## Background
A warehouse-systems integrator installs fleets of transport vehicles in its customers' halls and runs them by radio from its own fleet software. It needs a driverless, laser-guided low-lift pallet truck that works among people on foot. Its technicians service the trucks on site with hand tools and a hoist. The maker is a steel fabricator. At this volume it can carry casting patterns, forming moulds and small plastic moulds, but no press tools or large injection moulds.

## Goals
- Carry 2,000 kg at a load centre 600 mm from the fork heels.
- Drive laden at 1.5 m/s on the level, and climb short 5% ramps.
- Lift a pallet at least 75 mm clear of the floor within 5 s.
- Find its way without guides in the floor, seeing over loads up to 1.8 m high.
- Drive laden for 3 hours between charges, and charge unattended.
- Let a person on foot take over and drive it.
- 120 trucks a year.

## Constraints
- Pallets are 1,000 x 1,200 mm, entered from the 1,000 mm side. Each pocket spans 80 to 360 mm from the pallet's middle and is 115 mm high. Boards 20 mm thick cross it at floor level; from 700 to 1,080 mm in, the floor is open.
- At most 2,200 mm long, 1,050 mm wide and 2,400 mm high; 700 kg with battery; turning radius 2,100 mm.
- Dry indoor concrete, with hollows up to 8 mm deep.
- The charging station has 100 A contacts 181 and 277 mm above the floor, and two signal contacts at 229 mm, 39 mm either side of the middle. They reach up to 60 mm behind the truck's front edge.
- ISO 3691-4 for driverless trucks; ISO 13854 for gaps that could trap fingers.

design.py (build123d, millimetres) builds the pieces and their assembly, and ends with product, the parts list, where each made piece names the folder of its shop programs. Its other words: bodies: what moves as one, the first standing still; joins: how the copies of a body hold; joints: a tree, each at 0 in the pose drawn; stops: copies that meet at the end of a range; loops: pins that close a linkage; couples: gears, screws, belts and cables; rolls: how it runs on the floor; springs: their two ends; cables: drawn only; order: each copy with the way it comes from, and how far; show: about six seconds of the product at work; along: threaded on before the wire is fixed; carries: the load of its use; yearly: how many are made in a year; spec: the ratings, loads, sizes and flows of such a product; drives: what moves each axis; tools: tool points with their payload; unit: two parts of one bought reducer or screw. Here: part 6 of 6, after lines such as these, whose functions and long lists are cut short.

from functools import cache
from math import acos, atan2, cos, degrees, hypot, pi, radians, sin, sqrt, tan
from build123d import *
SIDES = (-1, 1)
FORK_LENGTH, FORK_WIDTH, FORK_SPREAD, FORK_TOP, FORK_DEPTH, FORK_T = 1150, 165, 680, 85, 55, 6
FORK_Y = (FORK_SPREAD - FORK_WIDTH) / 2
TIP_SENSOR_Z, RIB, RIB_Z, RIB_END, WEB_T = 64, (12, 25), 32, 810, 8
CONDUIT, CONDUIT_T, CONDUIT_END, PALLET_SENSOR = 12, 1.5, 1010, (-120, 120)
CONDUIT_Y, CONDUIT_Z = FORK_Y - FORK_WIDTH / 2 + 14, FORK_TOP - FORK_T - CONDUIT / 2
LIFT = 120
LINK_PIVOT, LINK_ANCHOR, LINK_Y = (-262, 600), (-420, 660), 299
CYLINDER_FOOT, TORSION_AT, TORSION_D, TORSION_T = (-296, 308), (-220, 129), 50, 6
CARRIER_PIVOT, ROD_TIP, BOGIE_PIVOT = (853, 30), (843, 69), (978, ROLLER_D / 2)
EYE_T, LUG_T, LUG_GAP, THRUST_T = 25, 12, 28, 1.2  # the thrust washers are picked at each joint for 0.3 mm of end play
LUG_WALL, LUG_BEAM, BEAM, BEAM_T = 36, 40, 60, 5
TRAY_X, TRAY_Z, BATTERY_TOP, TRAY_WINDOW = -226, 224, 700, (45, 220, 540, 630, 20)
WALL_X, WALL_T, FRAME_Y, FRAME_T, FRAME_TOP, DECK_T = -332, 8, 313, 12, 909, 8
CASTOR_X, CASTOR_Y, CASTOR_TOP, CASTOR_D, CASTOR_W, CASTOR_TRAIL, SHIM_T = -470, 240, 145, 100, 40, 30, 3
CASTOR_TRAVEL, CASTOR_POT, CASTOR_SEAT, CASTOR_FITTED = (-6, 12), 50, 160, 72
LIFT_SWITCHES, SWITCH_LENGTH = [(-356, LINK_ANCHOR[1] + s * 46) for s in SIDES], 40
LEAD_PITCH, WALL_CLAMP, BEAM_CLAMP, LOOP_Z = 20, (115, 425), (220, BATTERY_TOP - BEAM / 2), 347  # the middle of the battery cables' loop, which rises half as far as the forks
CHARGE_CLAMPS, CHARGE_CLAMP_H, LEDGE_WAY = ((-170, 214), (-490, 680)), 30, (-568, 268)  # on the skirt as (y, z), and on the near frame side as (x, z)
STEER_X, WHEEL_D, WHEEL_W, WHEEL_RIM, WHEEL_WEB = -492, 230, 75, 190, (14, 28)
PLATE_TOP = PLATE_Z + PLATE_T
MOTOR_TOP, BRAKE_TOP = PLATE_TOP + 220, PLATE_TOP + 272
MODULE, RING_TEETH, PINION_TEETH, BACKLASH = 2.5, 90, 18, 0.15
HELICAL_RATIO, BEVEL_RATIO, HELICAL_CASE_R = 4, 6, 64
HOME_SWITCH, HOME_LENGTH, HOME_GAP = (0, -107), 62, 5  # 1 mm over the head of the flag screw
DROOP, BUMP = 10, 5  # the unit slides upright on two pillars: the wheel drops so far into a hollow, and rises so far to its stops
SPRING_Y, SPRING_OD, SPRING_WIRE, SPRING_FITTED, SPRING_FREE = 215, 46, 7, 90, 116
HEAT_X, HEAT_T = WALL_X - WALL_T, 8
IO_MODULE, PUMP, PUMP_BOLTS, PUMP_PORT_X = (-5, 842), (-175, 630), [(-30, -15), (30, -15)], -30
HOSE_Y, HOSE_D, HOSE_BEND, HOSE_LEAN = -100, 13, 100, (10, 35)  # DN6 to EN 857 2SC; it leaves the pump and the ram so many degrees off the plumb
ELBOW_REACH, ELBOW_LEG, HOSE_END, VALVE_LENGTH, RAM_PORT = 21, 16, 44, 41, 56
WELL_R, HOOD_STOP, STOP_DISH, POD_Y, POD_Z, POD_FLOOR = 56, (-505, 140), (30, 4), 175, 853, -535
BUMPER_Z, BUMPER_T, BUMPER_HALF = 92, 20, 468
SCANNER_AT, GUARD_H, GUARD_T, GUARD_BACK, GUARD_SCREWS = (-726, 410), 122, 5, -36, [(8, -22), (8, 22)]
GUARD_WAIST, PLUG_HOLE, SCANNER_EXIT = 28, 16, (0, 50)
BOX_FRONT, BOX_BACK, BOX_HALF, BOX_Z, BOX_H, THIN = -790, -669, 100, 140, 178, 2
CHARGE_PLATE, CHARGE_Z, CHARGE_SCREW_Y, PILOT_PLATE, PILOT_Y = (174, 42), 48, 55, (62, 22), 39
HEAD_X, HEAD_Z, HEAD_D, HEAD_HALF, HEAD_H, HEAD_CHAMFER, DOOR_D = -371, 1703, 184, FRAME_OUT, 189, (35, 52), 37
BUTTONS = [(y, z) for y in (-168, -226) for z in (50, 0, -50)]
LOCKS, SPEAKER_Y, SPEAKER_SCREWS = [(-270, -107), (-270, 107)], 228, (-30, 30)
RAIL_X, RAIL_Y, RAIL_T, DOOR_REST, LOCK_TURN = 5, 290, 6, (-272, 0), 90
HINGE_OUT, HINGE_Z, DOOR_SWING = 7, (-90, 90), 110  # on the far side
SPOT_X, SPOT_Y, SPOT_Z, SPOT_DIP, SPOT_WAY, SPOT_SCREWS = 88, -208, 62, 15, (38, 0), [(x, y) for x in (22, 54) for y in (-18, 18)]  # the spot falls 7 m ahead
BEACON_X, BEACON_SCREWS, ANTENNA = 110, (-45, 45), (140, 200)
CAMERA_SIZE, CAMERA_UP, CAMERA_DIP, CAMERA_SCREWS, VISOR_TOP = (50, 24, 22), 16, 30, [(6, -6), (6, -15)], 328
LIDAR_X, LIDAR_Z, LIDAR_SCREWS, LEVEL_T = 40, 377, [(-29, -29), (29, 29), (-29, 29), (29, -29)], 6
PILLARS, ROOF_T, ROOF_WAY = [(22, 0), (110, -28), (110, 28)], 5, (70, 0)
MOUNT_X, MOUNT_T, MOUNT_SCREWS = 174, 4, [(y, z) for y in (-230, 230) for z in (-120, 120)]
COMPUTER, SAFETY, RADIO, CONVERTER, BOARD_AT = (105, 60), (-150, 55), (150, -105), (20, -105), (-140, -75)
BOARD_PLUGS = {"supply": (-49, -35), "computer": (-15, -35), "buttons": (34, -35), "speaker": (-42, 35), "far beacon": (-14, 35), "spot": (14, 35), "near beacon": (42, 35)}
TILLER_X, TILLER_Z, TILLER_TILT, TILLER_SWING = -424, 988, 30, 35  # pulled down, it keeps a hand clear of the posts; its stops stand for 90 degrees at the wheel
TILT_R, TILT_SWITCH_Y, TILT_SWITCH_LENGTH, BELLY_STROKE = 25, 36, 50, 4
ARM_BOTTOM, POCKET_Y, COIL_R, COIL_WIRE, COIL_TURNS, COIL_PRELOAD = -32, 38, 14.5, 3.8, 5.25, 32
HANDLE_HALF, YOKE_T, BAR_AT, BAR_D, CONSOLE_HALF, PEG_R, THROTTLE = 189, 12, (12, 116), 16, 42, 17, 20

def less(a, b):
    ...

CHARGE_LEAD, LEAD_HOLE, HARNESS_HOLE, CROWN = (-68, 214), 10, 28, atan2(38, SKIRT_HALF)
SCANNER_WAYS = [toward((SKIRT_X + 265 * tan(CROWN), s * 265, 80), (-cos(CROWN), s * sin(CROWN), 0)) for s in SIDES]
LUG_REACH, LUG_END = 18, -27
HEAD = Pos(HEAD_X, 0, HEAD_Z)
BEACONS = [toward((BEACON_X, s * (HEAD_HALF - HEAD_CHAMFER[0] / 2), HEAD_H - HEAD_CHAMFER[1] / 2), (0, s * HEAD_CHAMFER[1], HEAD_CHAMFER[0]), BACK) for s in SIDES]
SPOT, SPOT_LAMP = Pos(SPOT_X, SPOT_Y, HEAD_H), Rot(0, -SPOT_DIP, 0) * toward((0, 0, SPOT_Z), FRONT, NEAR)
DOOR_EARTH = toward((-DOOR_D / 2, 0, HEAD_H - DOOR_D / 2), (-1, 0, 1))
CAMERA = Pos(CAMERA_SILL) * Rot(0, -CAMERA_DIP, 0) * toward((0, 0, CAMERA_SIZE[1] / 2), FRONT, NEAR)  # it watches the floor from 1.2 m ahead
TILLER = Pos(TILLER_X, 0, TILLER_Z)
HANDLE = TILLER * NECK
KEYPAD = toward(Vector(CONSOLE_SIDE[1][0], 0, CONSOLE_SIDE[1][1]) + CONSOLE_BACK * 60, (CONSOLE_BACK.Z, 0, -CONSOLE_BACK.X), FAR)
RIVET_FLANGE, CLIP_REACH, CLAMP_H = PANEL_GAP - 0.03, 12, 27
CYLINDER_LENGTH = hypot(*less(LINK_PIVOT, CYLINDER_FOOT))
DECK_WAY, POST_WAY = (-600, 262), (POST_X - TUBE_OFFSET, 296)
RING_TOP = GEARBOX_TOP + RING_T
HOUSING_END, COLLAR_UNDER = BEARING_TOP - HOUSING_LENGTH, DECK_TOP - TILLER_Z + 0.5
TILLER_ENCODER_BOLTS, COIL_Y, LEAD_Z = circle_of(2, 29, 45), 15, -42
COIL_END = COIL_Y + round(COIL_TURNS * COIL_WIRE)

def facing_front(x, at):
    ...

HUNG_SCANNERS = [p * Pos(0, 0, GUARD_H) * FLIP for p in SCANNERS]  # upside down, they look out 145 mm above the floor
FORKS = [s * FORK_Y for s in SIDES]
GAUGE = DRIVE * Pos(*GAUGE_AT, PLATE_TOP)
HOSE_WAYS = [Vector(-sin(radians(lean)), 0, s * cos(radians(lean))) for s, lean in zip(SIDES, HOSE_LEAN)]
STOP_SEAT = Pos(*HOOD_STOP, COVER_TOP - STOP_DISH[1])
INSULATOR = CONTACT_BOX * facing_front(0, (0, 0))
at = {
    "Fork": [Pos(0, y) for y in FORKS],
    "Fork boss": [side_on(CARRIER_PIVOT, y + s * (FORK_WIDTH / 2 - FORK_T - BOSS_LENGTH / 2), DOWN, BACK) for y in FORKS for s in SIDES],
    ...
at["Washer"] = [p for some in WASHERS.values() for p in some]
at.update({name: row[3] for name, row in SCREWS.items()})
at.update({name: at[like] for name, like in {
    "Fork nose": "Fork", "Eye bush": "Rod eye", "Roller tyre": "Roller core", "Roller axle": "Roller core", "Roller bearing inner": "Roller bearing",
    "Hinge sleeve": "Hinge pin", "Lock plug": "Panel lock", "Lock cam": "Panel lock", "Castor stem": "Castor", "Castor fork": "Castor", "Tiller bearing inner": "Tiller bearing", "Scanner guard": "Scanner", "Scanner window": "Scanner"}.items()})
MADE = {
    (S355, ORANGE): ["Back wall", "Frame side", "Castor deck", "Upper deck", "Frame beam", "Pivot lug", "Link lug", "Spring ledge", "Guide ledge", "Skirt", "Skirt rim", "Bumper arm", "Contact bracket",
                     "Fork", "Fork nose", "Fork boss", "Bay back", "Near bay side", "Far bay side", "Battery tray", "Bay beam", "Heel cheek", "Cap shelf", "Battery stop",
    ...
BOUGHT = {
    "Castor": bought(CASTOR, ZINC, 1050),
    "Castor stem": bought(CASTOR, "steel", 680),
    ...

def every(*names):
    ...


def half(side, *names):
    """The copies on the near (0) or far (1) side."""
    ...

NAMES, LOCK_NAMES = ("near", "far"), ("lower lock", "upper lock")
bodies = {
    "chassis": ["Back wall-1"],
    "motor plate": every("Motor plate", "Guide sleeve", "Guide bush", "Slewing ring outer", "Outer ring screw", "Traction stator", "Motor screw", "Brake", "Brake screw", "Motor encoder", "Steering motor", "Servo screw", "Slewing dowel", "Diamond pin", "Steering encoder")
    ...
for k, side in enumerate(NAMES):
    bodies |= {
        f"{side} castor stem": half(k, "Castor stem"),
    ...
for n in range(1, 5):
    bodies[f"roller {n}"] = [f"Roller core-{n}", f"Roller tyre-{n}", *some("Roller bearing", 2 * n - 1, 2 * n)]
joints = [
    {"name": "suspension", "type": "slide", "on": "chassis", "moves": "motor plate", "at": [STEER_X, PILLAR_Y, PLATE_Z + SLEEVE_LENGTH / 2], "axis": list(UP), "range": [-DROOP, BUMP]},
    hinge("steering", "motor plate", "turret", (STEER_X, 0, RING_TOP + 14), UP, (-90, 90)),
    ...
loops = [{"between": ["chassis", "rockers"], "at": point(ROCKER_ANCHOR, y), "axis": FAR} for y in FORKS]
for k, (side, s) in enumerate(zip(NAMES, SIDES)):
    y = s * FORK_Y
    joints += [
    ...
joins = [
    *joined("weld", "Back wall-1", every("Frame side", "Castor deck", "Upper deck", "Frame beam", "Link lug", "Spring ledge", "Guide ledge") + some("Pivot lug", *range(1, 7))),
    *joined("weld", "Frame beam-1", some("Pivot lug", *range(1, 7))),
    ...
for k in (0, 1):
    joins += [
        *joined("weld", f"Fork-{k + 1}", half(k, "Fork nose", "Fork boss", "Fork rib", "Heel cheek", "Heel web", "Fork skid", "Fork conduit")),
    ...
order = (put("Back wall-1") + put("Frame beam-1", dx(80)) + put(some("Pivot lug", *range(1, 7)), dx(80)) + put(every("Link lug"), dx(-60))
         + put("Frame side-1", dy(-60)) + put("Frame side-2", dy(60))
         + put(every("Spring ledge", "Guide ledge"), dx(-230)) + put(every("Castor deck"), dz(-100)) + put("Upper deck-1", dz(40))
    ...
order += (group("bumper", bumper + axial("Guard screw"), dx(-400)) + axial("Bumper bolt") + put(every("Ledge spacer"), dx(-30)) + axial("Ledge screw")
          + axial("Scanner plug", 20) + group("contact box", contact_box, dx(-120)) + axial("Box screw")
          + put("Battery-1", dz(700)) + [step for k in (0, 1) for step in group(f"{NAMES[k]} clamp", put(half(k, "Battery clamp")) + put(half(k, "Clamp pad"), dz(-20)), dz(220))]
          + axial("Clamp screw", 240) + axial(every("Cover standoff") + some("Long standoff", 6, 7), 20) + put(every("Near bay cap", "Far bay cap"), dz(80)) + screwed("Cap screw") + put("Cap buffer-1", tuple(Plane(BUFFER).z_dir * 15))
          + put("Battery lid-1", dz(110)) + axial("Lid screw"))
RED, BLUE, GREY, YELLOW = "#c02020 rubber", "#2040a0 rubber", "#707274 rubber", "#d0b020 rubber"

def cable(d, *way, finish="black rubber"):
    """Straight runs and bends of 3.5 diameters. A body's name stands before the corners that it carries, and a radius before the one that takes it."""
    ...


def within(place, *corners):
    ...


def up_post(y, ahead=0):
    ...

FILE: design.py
BEAM_LEAD_X, WALL_LEAD_X = TRAY_X - BEAM - CLAMP_H / 2, WALL_X + CLAMP_H / 2


def battery_loop(out, top):
    """Down through the beam's clamp, round a half circle and up to the wall's clamp. At full lift it is still that half circle, 60 mm higher."""
    high, low = (BEAM_LEAD_X, BEAM_CLAMP[0] + out), (WALL_LEAD_X, WALL_CLAMP[0] - out)
    r = hypot(*less(high, low)) / 2
    return [(*high, top), (*high, BEAM_CLAMP[1] - 10), "chassis", r, (*high, LOOP_Z - r), r, (*low, LOOP_Z - r)]


def hose():
    """One bend, in the plane in which the ram swings, with a straight length at each ferrule."""
    (pump, ram), (down, up) = [(p * Pos(0, 0, HOSE_END)).position for p in at["Hose end"]], HOSE_WAYS
    return cable(HOSE_D, pump, HOSE_BEND, pump + down * ((ram - pump).cross(up).Y / down.cross(up).Y), "cylinder", ram)


def up_near_post(start, ahead, y):
    """From the sensor module's face."""
    x, out = POST_WAY[0] - ahead, -445 - start
    return [(HEAT_X - HEAT_T - 26, start, IO_MODULE[1]), (out, start, IO_MODULE[1]), (out, -120, 850 + ahead), (x, y, 850 + ahead), *up_post(y, ahead)]


def from_plug(name, out):
    """From a plug of the interface board, straight out."""
    return within(HEAD * facing_front(MOUNT_X - 11.6, BOARD_AT), (*BOARD_PLUGS[name], 0), (*BOARD_PLUGS[name], out))


def to_module(y, x=-364, z=775):
    return [(x, y, z), (x, y, IO_MODULE[1] - 32)]


def to_lug(k):
    return within(at["Cable lug"][k], (LUG_REACH, 0, LUG_END - 38), (LUG_REACH, 0, LUG_END))


def down_spindle(d, aside, y, *start):
    return cable(d, *start, *within(TILLER, (aside, y, LEAD_Z), (aside, y, HOUSING_END - 45)), "chassis", (TILLER_X + aside, y, 772 + aside + y), *to_module(aside * 2 + y, -362 - aside, 772 + aside + y), finish=GREY)


def tiller_lead(d, aside, *start):
    """Down the arm, round the hinge with slack for its tilt, and through the spindle, where it twists."""
    return down_spindle(d, aside, 0, "tiller", *within(HANDLE, *start, (0, aside, -114)), *within(TILLER, (-12 - aside, aside, 28), (-23 - aside, -18, 11 + aside / 2), (-23 - aside, -19, -14)),
                        "tiller spindle", *within(TILLER, (-23 - aside, -36, LEAD_Z + 3 - aside), (aside, -34 - aside, LEAD_Z)))


def door_lead(d, k, start, end, **more):
    """It crosses to the door beside the hinges, in a hanging loop."""
    y = 270 - 7 * k
    return cable(d, *start, *within(HEAD, (48, y, 70), (48, y, -130)), "door", *within(HEAD, (6, y, -130), (6, y, -60 + 8 * k), *end), **more)


def scanner_pigtail(k):
    """Out at the scanner's back, and down between bumper and skirt."""
    return cable(6, *within(HUNG_SCANNERS[k], (GUARD_BACK + GUARD_T + 8, *SCANNER_EXIT), (-70, *SCANNER_EXIT), (-70, 0, GUARD_H + 50)), *within(SCANNER_WAYS[k], (0, 0, 80), (0, 0, 42)), finish=GREY)


def scanner_lead(s):
    return cable(6, *within(SCANNER_WAYS[s > 0], (0, 0, -10)), (-600, s * 260.6, 80), (-600, s * 262, 190), (-588, s * 264, 245), (-610, s * 266, 330),
                 (-610, s * 266, 410), (-520, s * 291, 800), (-432, s * 291, 850), *up_post(s * 291),
                 *within(HEAD, (77, s * 291, -45), (104, -150 + s * 35, -45), (104, -150 + s * 35, 0)), finish=GREY)


def fork_lead(s, aside, *start):
    """Up the tray in its clips, and in a loop to the back wall's window."""
    y, window, x = s * CONDUIT_Y + aside / 2, (48 if s > 0 else -136) + aside, TRAY_X - 5
    riser, top = -108 + s * 4 + aside, 764 - s * 4 - aside
    inside = [(-392, window, 410), (-426, riser, 410)] if s > 0 else [(-426, window, 410), (-426, riser, 445)]
    return cable(3, "fork frame", *start, (-128 + aside, y, 205 - aside), (x, y, 205 - aside), (x, y, 535), (-250, window + s * 30, 570), "chassis", (-322, window, 570), (-322, window, 410), *inside,
                 (-426, riser, top), (-426, -70 + s * 4 + aside, top), *to_module(-36 + s * 2 - 2 * aside, -356, top), finish=GREY)


def tip_lead(s):
    y, side = s * FORK_Y, s * CONDUIT_Y
    return fork_lead(s, 0, (FORK_LENGTH - 0.5 - SWITCH_LENGTH, y, TIP_SENSOR_Z), (1080, y, TIP_SENSOR_Z), (1068, y - s * 46, CONDUIT_Z), (1028, side, CONDUIT_Z), (-128, side, CONDUIT_Z))


def charge_way(lane, along, aside, out=CHARGE_CLAMP_H / 2):
    """From the frame side's clamp down through the ledge's nose, along the skirt in its clamp, and into the contact box.
    lane and out: its place at the clamps; along and aside: in the grommets."""
    x, y = LEDGE_WAY[0] + aside, along - LEDGE_WAY[1]
    return [(CHARGE_CLAMPS[1][0] - lane, out - FRAME_Y, CHARGE_CLAMPS[1][1] - 35), (x - along / 2, y + along / 2, 470), (x, y, CHARGE_LEAD[1] + lane),
            *within(at["Charge clamp"][0], (lane, 32, out), (lane, -28, out)), (-619 + 2 * aside, CHARGE_LEAD[0] + aside, CHARGE_LEAD[1] + along)]


def pilot_lead(s):
    """Strapped to the charging cables, it passes beside their clamps."""
    along, top, out = 2 * s, 796 - 2 * s, CHARGE_CLAMP_H / 2 + 2 * s
    return cable(3, *to_module(-12 + s * 2, -368, top)[::-1], (-400, -12 + s * 2, top), (-520, -140, top), (CHARGE_CLAMPS[1][0] + 22, out - FRAME_Y, top), *charge_way(-22, along, 7.5, out),
                 (-690, CHARGE_LEAD[0] + 7.5, CHARGE_LEAD[1] + along), *within(INSULATOR, (s * PILOT_Y, 0, -40), (s * PILOT_Y, 0, -2.8)), finish=GREY)


cables = [
    # battery, drives and pump
    cable(11, "fork frame", (-170, 38, 713), (-311, 38, 713), *battery_loop(LEAD_PITCH / 2, 738), 34, (WALL_LEAD_X, 105, 474), 34, (-388, 105, 474), (-386, -25, 474), (-372, -25, 648), finish=RED),
    cable(11, "fork frame", (-170, 62, 713), (-296, 62, 713), *battery_loop(-LEAD_PITCH / 2, 722), 34, (WALL_LEAD_X, 125, 465), 34, (-366, 124, 481), (-366, 124, 678)),
    cable(5, "fork frame", (-170, 50, 706), (-270, 50, 706), (-292, 72, 704), *battery_loop(-23, 704), (WALL_LEAD_X, 138, 460), (-385, 138, 460), (-408, 100, 448), (-410, -92, 448), (-414, -92, 790),
          *to_module(-54, -366, 790), finish=BLUE),
    cable(11, (-364, -47, 648), (-364, -47, 597), finish=RED),
    cable(11, (-362, -62, 523), (-362, -62, 483), (-362, 86, 483), (-362, 86, 523), finish=RED),
    cable(11, (-390, 98, 590), (-390, 98, 685), finish=RED),
    cable(8, (-371, 78, 597), (-371, 78, 682), (-371, 50, 682), finish=RED),
    cable(4, (-358, 12, 752), (-358, 12, 810), finish=RED),
    cable(6, (-375, 42, 655), (-379, 42, 632), (-381, 160, 632), (-381, 160, 605), finish=RED),
    cable(6, (-364, 195, 678), (-364, 195, 612)),
    *[cable(9, (-402, 130 + 20 * k, 685), (-402, 130 + 20 * k, 640), "motor plate", (-578, 130 + 20 * k, 640), (-578, 130 + 20 * k, 548 - 18 * k), (-578, 42, 548 - 18 * k), finish="#e07020 rubber") for k in range(3)],
    cable(4, *to_module(44, -368, 786)[::-1], (-404, 66, 786), (-412, 66, 690), "motor plate", (-470, 45, 680), (-470, 45, BRAKE_TOP)),
    cable(4, *to_module(38, -368, 780)[::-1], (-398, 58, 780), (-408, 58, 680), "motor plate", (-430, -10, 666), (-464.8, -10, 666), finish=YELLOW),
    cable(4, "motor plate", *within(GAUGE, (0, 0, 55), (0, 0, 100)), "chassis", (-545, -110, 776), (-420, -32, 776), *to_module(-32, -368, 776), finish=YELLOW),
    cable(4, (-379, 112, 685), (-379, 112, 657), (-415, 112, 657), "motor plate", (-440, 19, 662), (-464.8, 10, 662), finish=GREY),
    cable(9, (-364, 190, 498), (-364, 190, 455), "motor plate", (-425, 170, 455), (-425, 150, 505), (-462, 150, 505), finish="#e07020 rubber"),
    cable(5, (-393, 170, 585), (-415, 170, 585), "motor plate", (-440, 135, 600), (-465, 135, 600), finish=GREY),
    cable(4, (-364, 162, 498), (-364, 162, 476), (-400, 120, 470), (-400, -70, 470), "motor plate", (STEER_X, HOME_SWITCH[1], 425), (STEER_X, HOME_SWITCH[1], RING_TOP + HOME_GAP + HOME_LENGTH), finish=GREY),
    cable(8, (-383, -45, 700), (-430, -45, 700), (-467, -100, 750), (-467, -153, 750), finish=RED),
    cable(8, (-380, -175, 820), (-380, -175, 888), (-380, 110, 888), (-380, 110, 855)),
    hose(),
    # charging
    cable(10, (-364, 20, 648), (-364, 20, 597), finish=RED),
    cable(10, (-402, 24, 590), (-406, 24, 715), (-570, 24, 715), (-570, -200, 735), (CHARGE_CLAMPS[1][0] - 10, -298, 735), *charge_way(10, 5.5, 0),
          (-692, CHARGE_LEAD[0], CHARGE_LEAD[1] + 5.5), *to_lug(1), finish=RED),
    cable(10, (-418, 115, 730), (-556, 115, 730), (-556, -194, 750), (CHARGE_CLAMPS[1][0] + 10, -298, 750), *charge_way(-10, -5.5, 0),
          (-698, CHARGE_LEAD[0], CHARGE_LEAD[1] - 5.5), *to_lug(0)),
    *[pilot_lead(s) for s in SIDES],
    cable(4, (-365, 32, 580), (-365, 56, 580), (-362, 58, 775), *to_module(28, -365), finish=BLUE),
    # sensors and valves under the hood, and the bus
    *[tip_lead(s) for s in SIDES],
    fork_lead(-1, 4, (-0.5 - SWITCH_LENGTH, *PALLET_SENSOR), (-124, *PALLET_SENSOR)),
    *[cable(3, (x, SWITCH_LENGTH - LINK_Y + LUG_GAP / 2, z), (x, -232, z), (x + 8 * k, -232, z + 30), (x + 8 * k, -232, 835), (x, -90, 835), (x, -90, 780 + 4 * k), *to_module(-46 + 4 * k, x, 780 + 4 * k), finish=GREY)
      for k, (x, z) in enumerate(LIFT_SWITCHES)],
    cable(4, (-490, -155, 630), (-510, -155, 630), (-510, -110, 758), (-420, -22, 758), *to_module(-22, -368, 758), finish=BLUE),
    cable(4, (-475, -199, 630), (-518, -199, 630), (-518, -110, 764), (-420, -27, 764), *to_module(-27, -368, 764), finish=GREY),
    cable(4, (-486, -175, 770), (-504, -175, 770), (-504, -110, 770), (-420, -17, 770), *to_module(-17, -368, 770), finish=BLUE),
    cable(4, (TILLER_X, 23, 826), (TILLER_X, 40, 826), (TILLER_X, 40, 796), (-400, 20, 796), *to_module(20, z=796), finish=GREY),
    tiller_lead(3.5, 0, (0, 0, 126)),
    tiller_lead(2, 3, (-2, 34, BAR_AT[1]), (-14, 34, BAR_AT[1]), (-14, 20, 90), (0, 3, 70)),
    tiller_lead(2, -3, *within(KEYPAD, (0, 0, -6), (0, 0, -18)), (0, -3, 62)),

    down_spindle(2, 0, -3, "tiller spindle", *within(at["Tilt switch"][0], (0, 0, TILT_SWITCH_LENGTH), (0, 0, TILT_SWITCH_LENGTH + 16)), *within(TILLER, (0, -30, LEAD_Z - 3))),
    cable(5, (-364, 36, 874), (-364, 36, 894), (-364, 130, 894), (-364, 130, 862), finish=BLUE),
    cable(5, (-364, 175, 678), (-364, 175, 612), finish=BLUE),
    # key switch, gauge and stop circuit
    cable(5, (-383, 35, 735), (-425, 35, 735), (-445, 80, 790), (-480, POD_Y - 24, POD_Z), (POD_FLOOR + 26, POD_Y - 24, POD_Z), finish=RED),
    cable(4, (POD_FLOOR + 26, POD_Y - 24, POD_Z + 7), (-480, POD_Y - 24, POD_Z + 7), (-440, POD_Y - 24, 880), (-364, POD_Y - 24, 880), (-364, POD_Y - 24, 862), finish=RED),  # traction drive's key input
    cable(4, (-364, 222, 678), (-364, 222, 612), finish=RED),  # on to the steering drive's
    cable(5, (POD_FLOOR + 26, POD_Y - 30, POD_Z - 4), (-485, POD_Y - 30, POD_Z - 4), (-440, 45, 842), (-374, 45, 842), finish=RED),  # sensor module's supply
    cable(4, (-366, 60, 823), (-366, 82, 823), (-366, 82, 740), (-357, 82, 700), (-357, 82, 656), (-357, 114, 656), (-357, 114, 678)),  # and its return to the star point
    cable(4, (POD_FLOOR + 26, POD_Y + 24, POD_Z), (-470, POD_Y + 24, POD_Z), (-440, POD_Y + 24, 880), (-364, POD_Y + 24, 880), (-364, POD_Y + 24, 862), finish=GREY),
    *[scanner_lead(s) for s in SIDES],
    *[scanner_pigtail(k) for k in (0, 1)],
    cable(4, (-357, 44, 874), (-357, 44, 888), (-357, 120, 888), (-357, 120, 862), finish=YELLOW),
    cable(4, *to_module(33, -358, 792)[::-1], (-361, 70, 792), (-357, 70, 645), (-357, 215, 645), (-357, 215, 612), finish=YELLOW),
    cable(5, (-396, -62, 530), (-396, -62, 506), (-396, 86, 506), (-396, 86, 530), finish=YELLOW),
    cable(5, *within(STOP_SEAT, (0, 0, -20)), (*HOOD_STOP, 888), (-460, 260, 870), (-432, 297, 870), *up_post(297), *within(HEAD, (77, 297, -54), (114, -126, -54), (114, -126, 0)), finish=YELLOW),
    cable(6, (-399, -74, 590), (-399, -74, 745), (-436, -45, 745), (-436, 250, 760), (-432, 303, 820), *up_post(303), *within(HEAD, (77, 303, -63), (124, -137, -63), (124, -137, 0)), finish=YELLOW),
    *[cable(5, *within(HEAD, (122, s * 292, -101), (122, s * 262, -101), (122, s * 262, -30), (134, -150 + s * 12, -30), (134, -150 + s * 12, 0)), finish=YELLOW) for s in SIDES],
    # control box
    cable(5, *up_near_post(-55, 0, -303), *within(HEAD, (77, -303, -85), (77, -225, -85), (77, -225, -178), (154, 40, -178), (154, 40, -147)), finish=RED),  # supply
    cable(5, *up_near_post(-45, 6, -297), *within(HEAD, (71, -297, -74), (71, 100, -80), (154, 100, -80), (154, 100, -12)), finish=BLUE),  # CAN
    cable(5, *up_near_post(-35, -6, -297), *within(HEAD, (83, -297, -63), (144, -174, -63), (144, -174, -7)), finish=YELLOW),  # safety bus
    cable(5, *within(HEAD, (154, 34, -63), (154, 34, -12)), finish=RED),
    cable(5, *within(HEAD, (154, 52, -147), (154, 52, -168), (154, 130, -168), (154, 130, -142)), finish=RED),
    cable(5, *within(HEAD, (154, -8, -63), (154, -8, 30), (154, -100, 30)), finish=RED),
    cable(5, *within(HEAD, (154, 150, -68), (154, 150, -12)), finish=BLUE),
    cable(5, *within(HEAD, (154, 10, 70), (154, -100, 70)), finish=BLUE),
    cable(4, *from_plug("supply", 30), *within(HEAD, (132, -60, -166), (154, -5, -166), (154, -5, -147)), finish=RED),
    cable(7, *from_plug("computer", 70), *within(HEAD, (92, 65, 10), (115, 65, 10)), finish=GREY),
    door_lead(6, 0, [*from_plug("buttons", 100), *within(HEAD, (62, -120, 70))], [(8, 180, -110), (8, -197, -110), (8, -197, -80)], finish=GREY),
    *[cable(3, "door", *within(HEAD, (8, -197, -80), (8 + 2 * k, -197, z - 20), (8 + 2 * k, y, z), (26 - DOOR_D, y, z)), finish=GREY) for k, (y, z) in enumerate(BUTTONS)],
    door_lead(3, 3, within(HEAD, (26, 0, HEAD_H - THIN - ROOF_T - 6), (26, 0, 120)), [(8, 160, 125), *within(DOOR_EARTH, (0, 0, -35), (0, 0, -10))], finish="#60a030 rubber"),  # bonds the door
    door_lead(4, 2, [*from_plug("speaker", 108), *within(HEAD, (54, -60, 80))], [(2, SPEAKER_Y, 0), (-DOOR_D, SPEAKER_Y, 0)]),
    cable(4, *from_plug("spot", 90), *within(HEAD, (72, SPOT_Y, 125)), *within(HEAD * SPOT, (*SPOT_WAY, -40), (*SPOT_WAY, 50)), *within(HEAD * SPOT * SPOT_LAMP, (0, 0, -35), (0, 0, 0))),
    *[cable(4, *from_plug(f"{side} beacon", 82), *within(HEAD, (80, s * 230, 120)), *within(HEAD * beacon, (0, 0, -35), (0, 0, 0))) for side, s, beacon in zip(NAMES, SIDES, BEACONS)],
    door_lead(6, 1, within(HEAD, (115, 85, 60), (70, 85, 60)), [(22, 150, -20), (24, 60, -20), (34 - DOOR_D, 60, -20)], finish=BLUE),
    cable(6, *within(HEAD, (154, 50, 132), (154, 50, 158), (76, 0, 158), (76, 0, 260), (145, 0, 310), (145, 0, LIDAR_Z + 14), (LIDAR_X + 32.5, 0, LIDAR_Z + 14)), finish=BLUE),
    cable(6, *within(HEAD, (154, 70, 132), (154, 70, 165), (64, 0, 165), (64, 0, 250), (30, 30, 290)), *within(HEAD * CAMERA, (0, -4, -55), (0, -4, -CAMERA_SIZE[2])), finish=BLUE),
    cable(3, *within(HEAD, (154, 180, -68), (154, 180, -40), (140, 222, -40), (140, 222, 130), (*ANTENNA, 150), (*ANTENNA, HEAD_H - 14))),
]


def bogie_turn(stroke):
    """How far a carrier has swung when the piston is out by that much; its bogie turns back as far."""
    foot, arm = Vector(*CYLINDER_FOOT), Vector(*less(LINK_PIVOT, LINK_ANCHOR))
    heads = [Vector(*LINK_ANCHOR) + arm.rotate(Axis.Z, a / 20) for a in range(900)]
    rise = min(heads, key=lambda p: abs((p - foot).length - CYLINDER_LENGTH - stroke)).Y - LINK_PIVOT[1]
    x, z = less(BOGIE_PIVOT, CARRIER_PIVOT)
    return round(degrees(atan2(z, x) - atan2(z - rise, sqrt(x * x + z * z - (z - rise) ** 2))), 1)


def lifting(strokes):
    return [{"move": {"lift": v, "near bogie": -bogie_turn(v), "far bogie": -bogie_turn(v)}, "seconds": 0.25, "steady": True} for v in strokes]


product = {
    "name": "Laser-guided low-lift pallet truck",
    "yearly": 120,
    "pieces": {**{name: {"folder": name.lower().replace(" ", "_"), "material": material, "finish": finish} for (material, finish), names in MADE.items() for name in names}, **BOUGHT},
    "bodies": bodies,
    "joins": joins,
    "joints": joints,
    "loops": loops,
    "stops": [{"joint": "suspension", "at": -DROOP, "between": ["Motor plate-1", "Spring ledge-1"]}, {"joint": "suspension", "at": BUMP, "between": ["Motor plate-1", "Spring guide-1"]},
              *[{"joint": f"{side} castor spring", "at": v, "between": [f"Castor stem-{k + 1}", f"Castor-{k + 1}"]} for k, side in enumerate(NAMES) for v in CASTOR_TRAVEL],
              *[{"joint": "tiller swivel", "at": s * TILLER_SWING, "between": ["Stop pin-1", "Upper deck-1"]} for s in SIDES],
              *[{"joint": "tiller tilt", "at": v, "between": ["Tiller arm-1", "Tiller spindle-1"]} for v in (0, TILLER_TILT)],
              *[{"joint": "throttle", "at": s * THROTTLE, "between": ["Throttle pin-1", "Near console-1"]} for s in SIDES],
              *[{"joint": "belly switch", "at": v, "between": ["Belly switch-1", "Belly switch base-1"]} for v in (0, BELLY_STROKE)],
              {"joint": "door", "at": 0, "between": ["Head door-1", "Long standoff-5"]}, {"joint": "door", "at": DOOR_SWING, "between": ["Hinge sleeve-1", "Hinge pin-1"]},
              *[{"joint": name, "at": v, "between": half(k, "Lock plug", "Panel lock")} for k, name in enumerate(LOCK_NAMES) for v in (0, LOCK_TURN)],
              *[{"joint": "lift", "at": v, "between": ["Cylinder rod-1", "Cylinder barrel-1"]} for v in (0, LIFT)]],
    "couples": [{"follows": "steering pinion", "drive": "steering", "ratio": -RING_TEETH / PINION_TEETH, "between": ["Steering pinion-1", "Ring gear-1"]},
                {"follows": "measuring pinion", "drive": "steering", "ratio": -RING_TEETH / PINION_TEETH, "between": ["Steering encoder pinion-1", "Ring gear-1"]},
                {"follows": "layshaft", "drive": "traction", "ratio": BEVEL_RATIO, "between": ["Gearbox layshaft-1", "Gearbox output-1"], "unit": True},
                {"follows": "traction rotor", "drive": "layshaft", "ratio": -HELICAL_RATIO, "between": ["Gearbox input-1", "Gearbox layshaft-1"], "unit": True}],
    "springs": [*[{"copy": f"Preload spring-{k + 1}", "from": ["motor plate", [STEER_X, s * SPRING_Y, PLATE_TOP]], "to": ["chassis", [STEER_X, s * SPRING_Y, PLATE_TOP + SPRING_FITTED]]} for k, s in enumerate(SIDES)],
                *[{"copy": f"Castor spring-{k + 1}", "from": [f"{side} castor stem", [CASTOR_X, s * CASTOR_Y, CASTOR_SEAT]], "to": ["chassis", [CASTOR_X, s * CASTOR_Y, CASTOR_SEAT + CASTOR_FITTED]]}
                  for k, (side, s) in enumerate(zip(NAMES, SIDES))],
                *[{"copy": f"{side.title()} tiller spring-1", "from": ["tiller spindle", [TILLER_X + COIL_R, s * COIL_Y, TILLER_Z + COLLAR_UNDER + 2]], "to": ["tiller", [TILLER_X - 38, s * COIL_END, TILLER_Z + COIL_R]]}
                  for side, s in zip(NAMES, SIDES)]],
    # Traction: 4.8 N m x 24 x 0.92; the brake holds 384 N m at the wheel. Steering: 1.27 N m x 40 x 5 x 0.8.
    # Lift: 45 mm bore at 160 bar, and at the 190 bar relief. 2,000 kg asks 22.7 kN, or 143 bar, and 24.5 kN of each push rod; 35 mm/s takes 3.3 litres a minute.
    "drives": [{"joint": "traction", "by": ["Traction stator-1", "Traction rotor-1"], "rated": 105, "peak": 300, "speed": 750, "brake": True, "with": "steering"},
               {"joint": "steering", "by": ["Steering motor-1", "Steering shaft-1"], "rated": 200, "peak": 400, "speed": 75},
               {"joint": "lift", "by": ["Cylinder barrel-1", "Cylinder rod-1"], "rated": 25400, "peak": 30200, "speed": 35, "brake": True}],  # the pump's check valve holds the load
    "tools": [{"on": f"Fork-{k + 1}", "at": [600, y, FORK_TOP], "payload_kg": 1000} for k, y in enumerate(FORKS)],
    "carries": [{"on": every("Fork"), "newtons": 19600}],
    "rolls": {"along": [1, 0, 0], "driven_by": "traction",
              "wheels": [["traction", "Drive tyre-1"], *[[f"{side} castor wheel", f"Castor wheel-{k + 1}"] for k, side in enumerate(NAMES)], *[[f"roller {n}", f"Roller tyre-{n}"] for n in range(1, 5)]]},
    "cables": cables,
    "order": order,
    "show": [{"move": {"traction": 300}, "seconds": 1.3}, *lifting(range(20, LIFT + 1, 20)), {"move": {"traction": 0}, "seconds": 1.3},
             {"move": {"steering": 72, "tiller swivel": 28, "tiller tilt": 15}, "seconds": 0.7}, {"move": {"steering": -72, "tiller swivel": -28, "tiller tilt": 20}, "seconds": 1},
             {"move": {"steering": 0, "tiller swivel": 0, "tiller tilt": 0}, "seconds": 0.6}, *lifting(range(LIFT - 20, -1, -20))],
    "spec": {"grams": 600000, "size": [2000, 2 * BUMPER_HALF, 2150], "volts": 24, "watts": 1500},
}
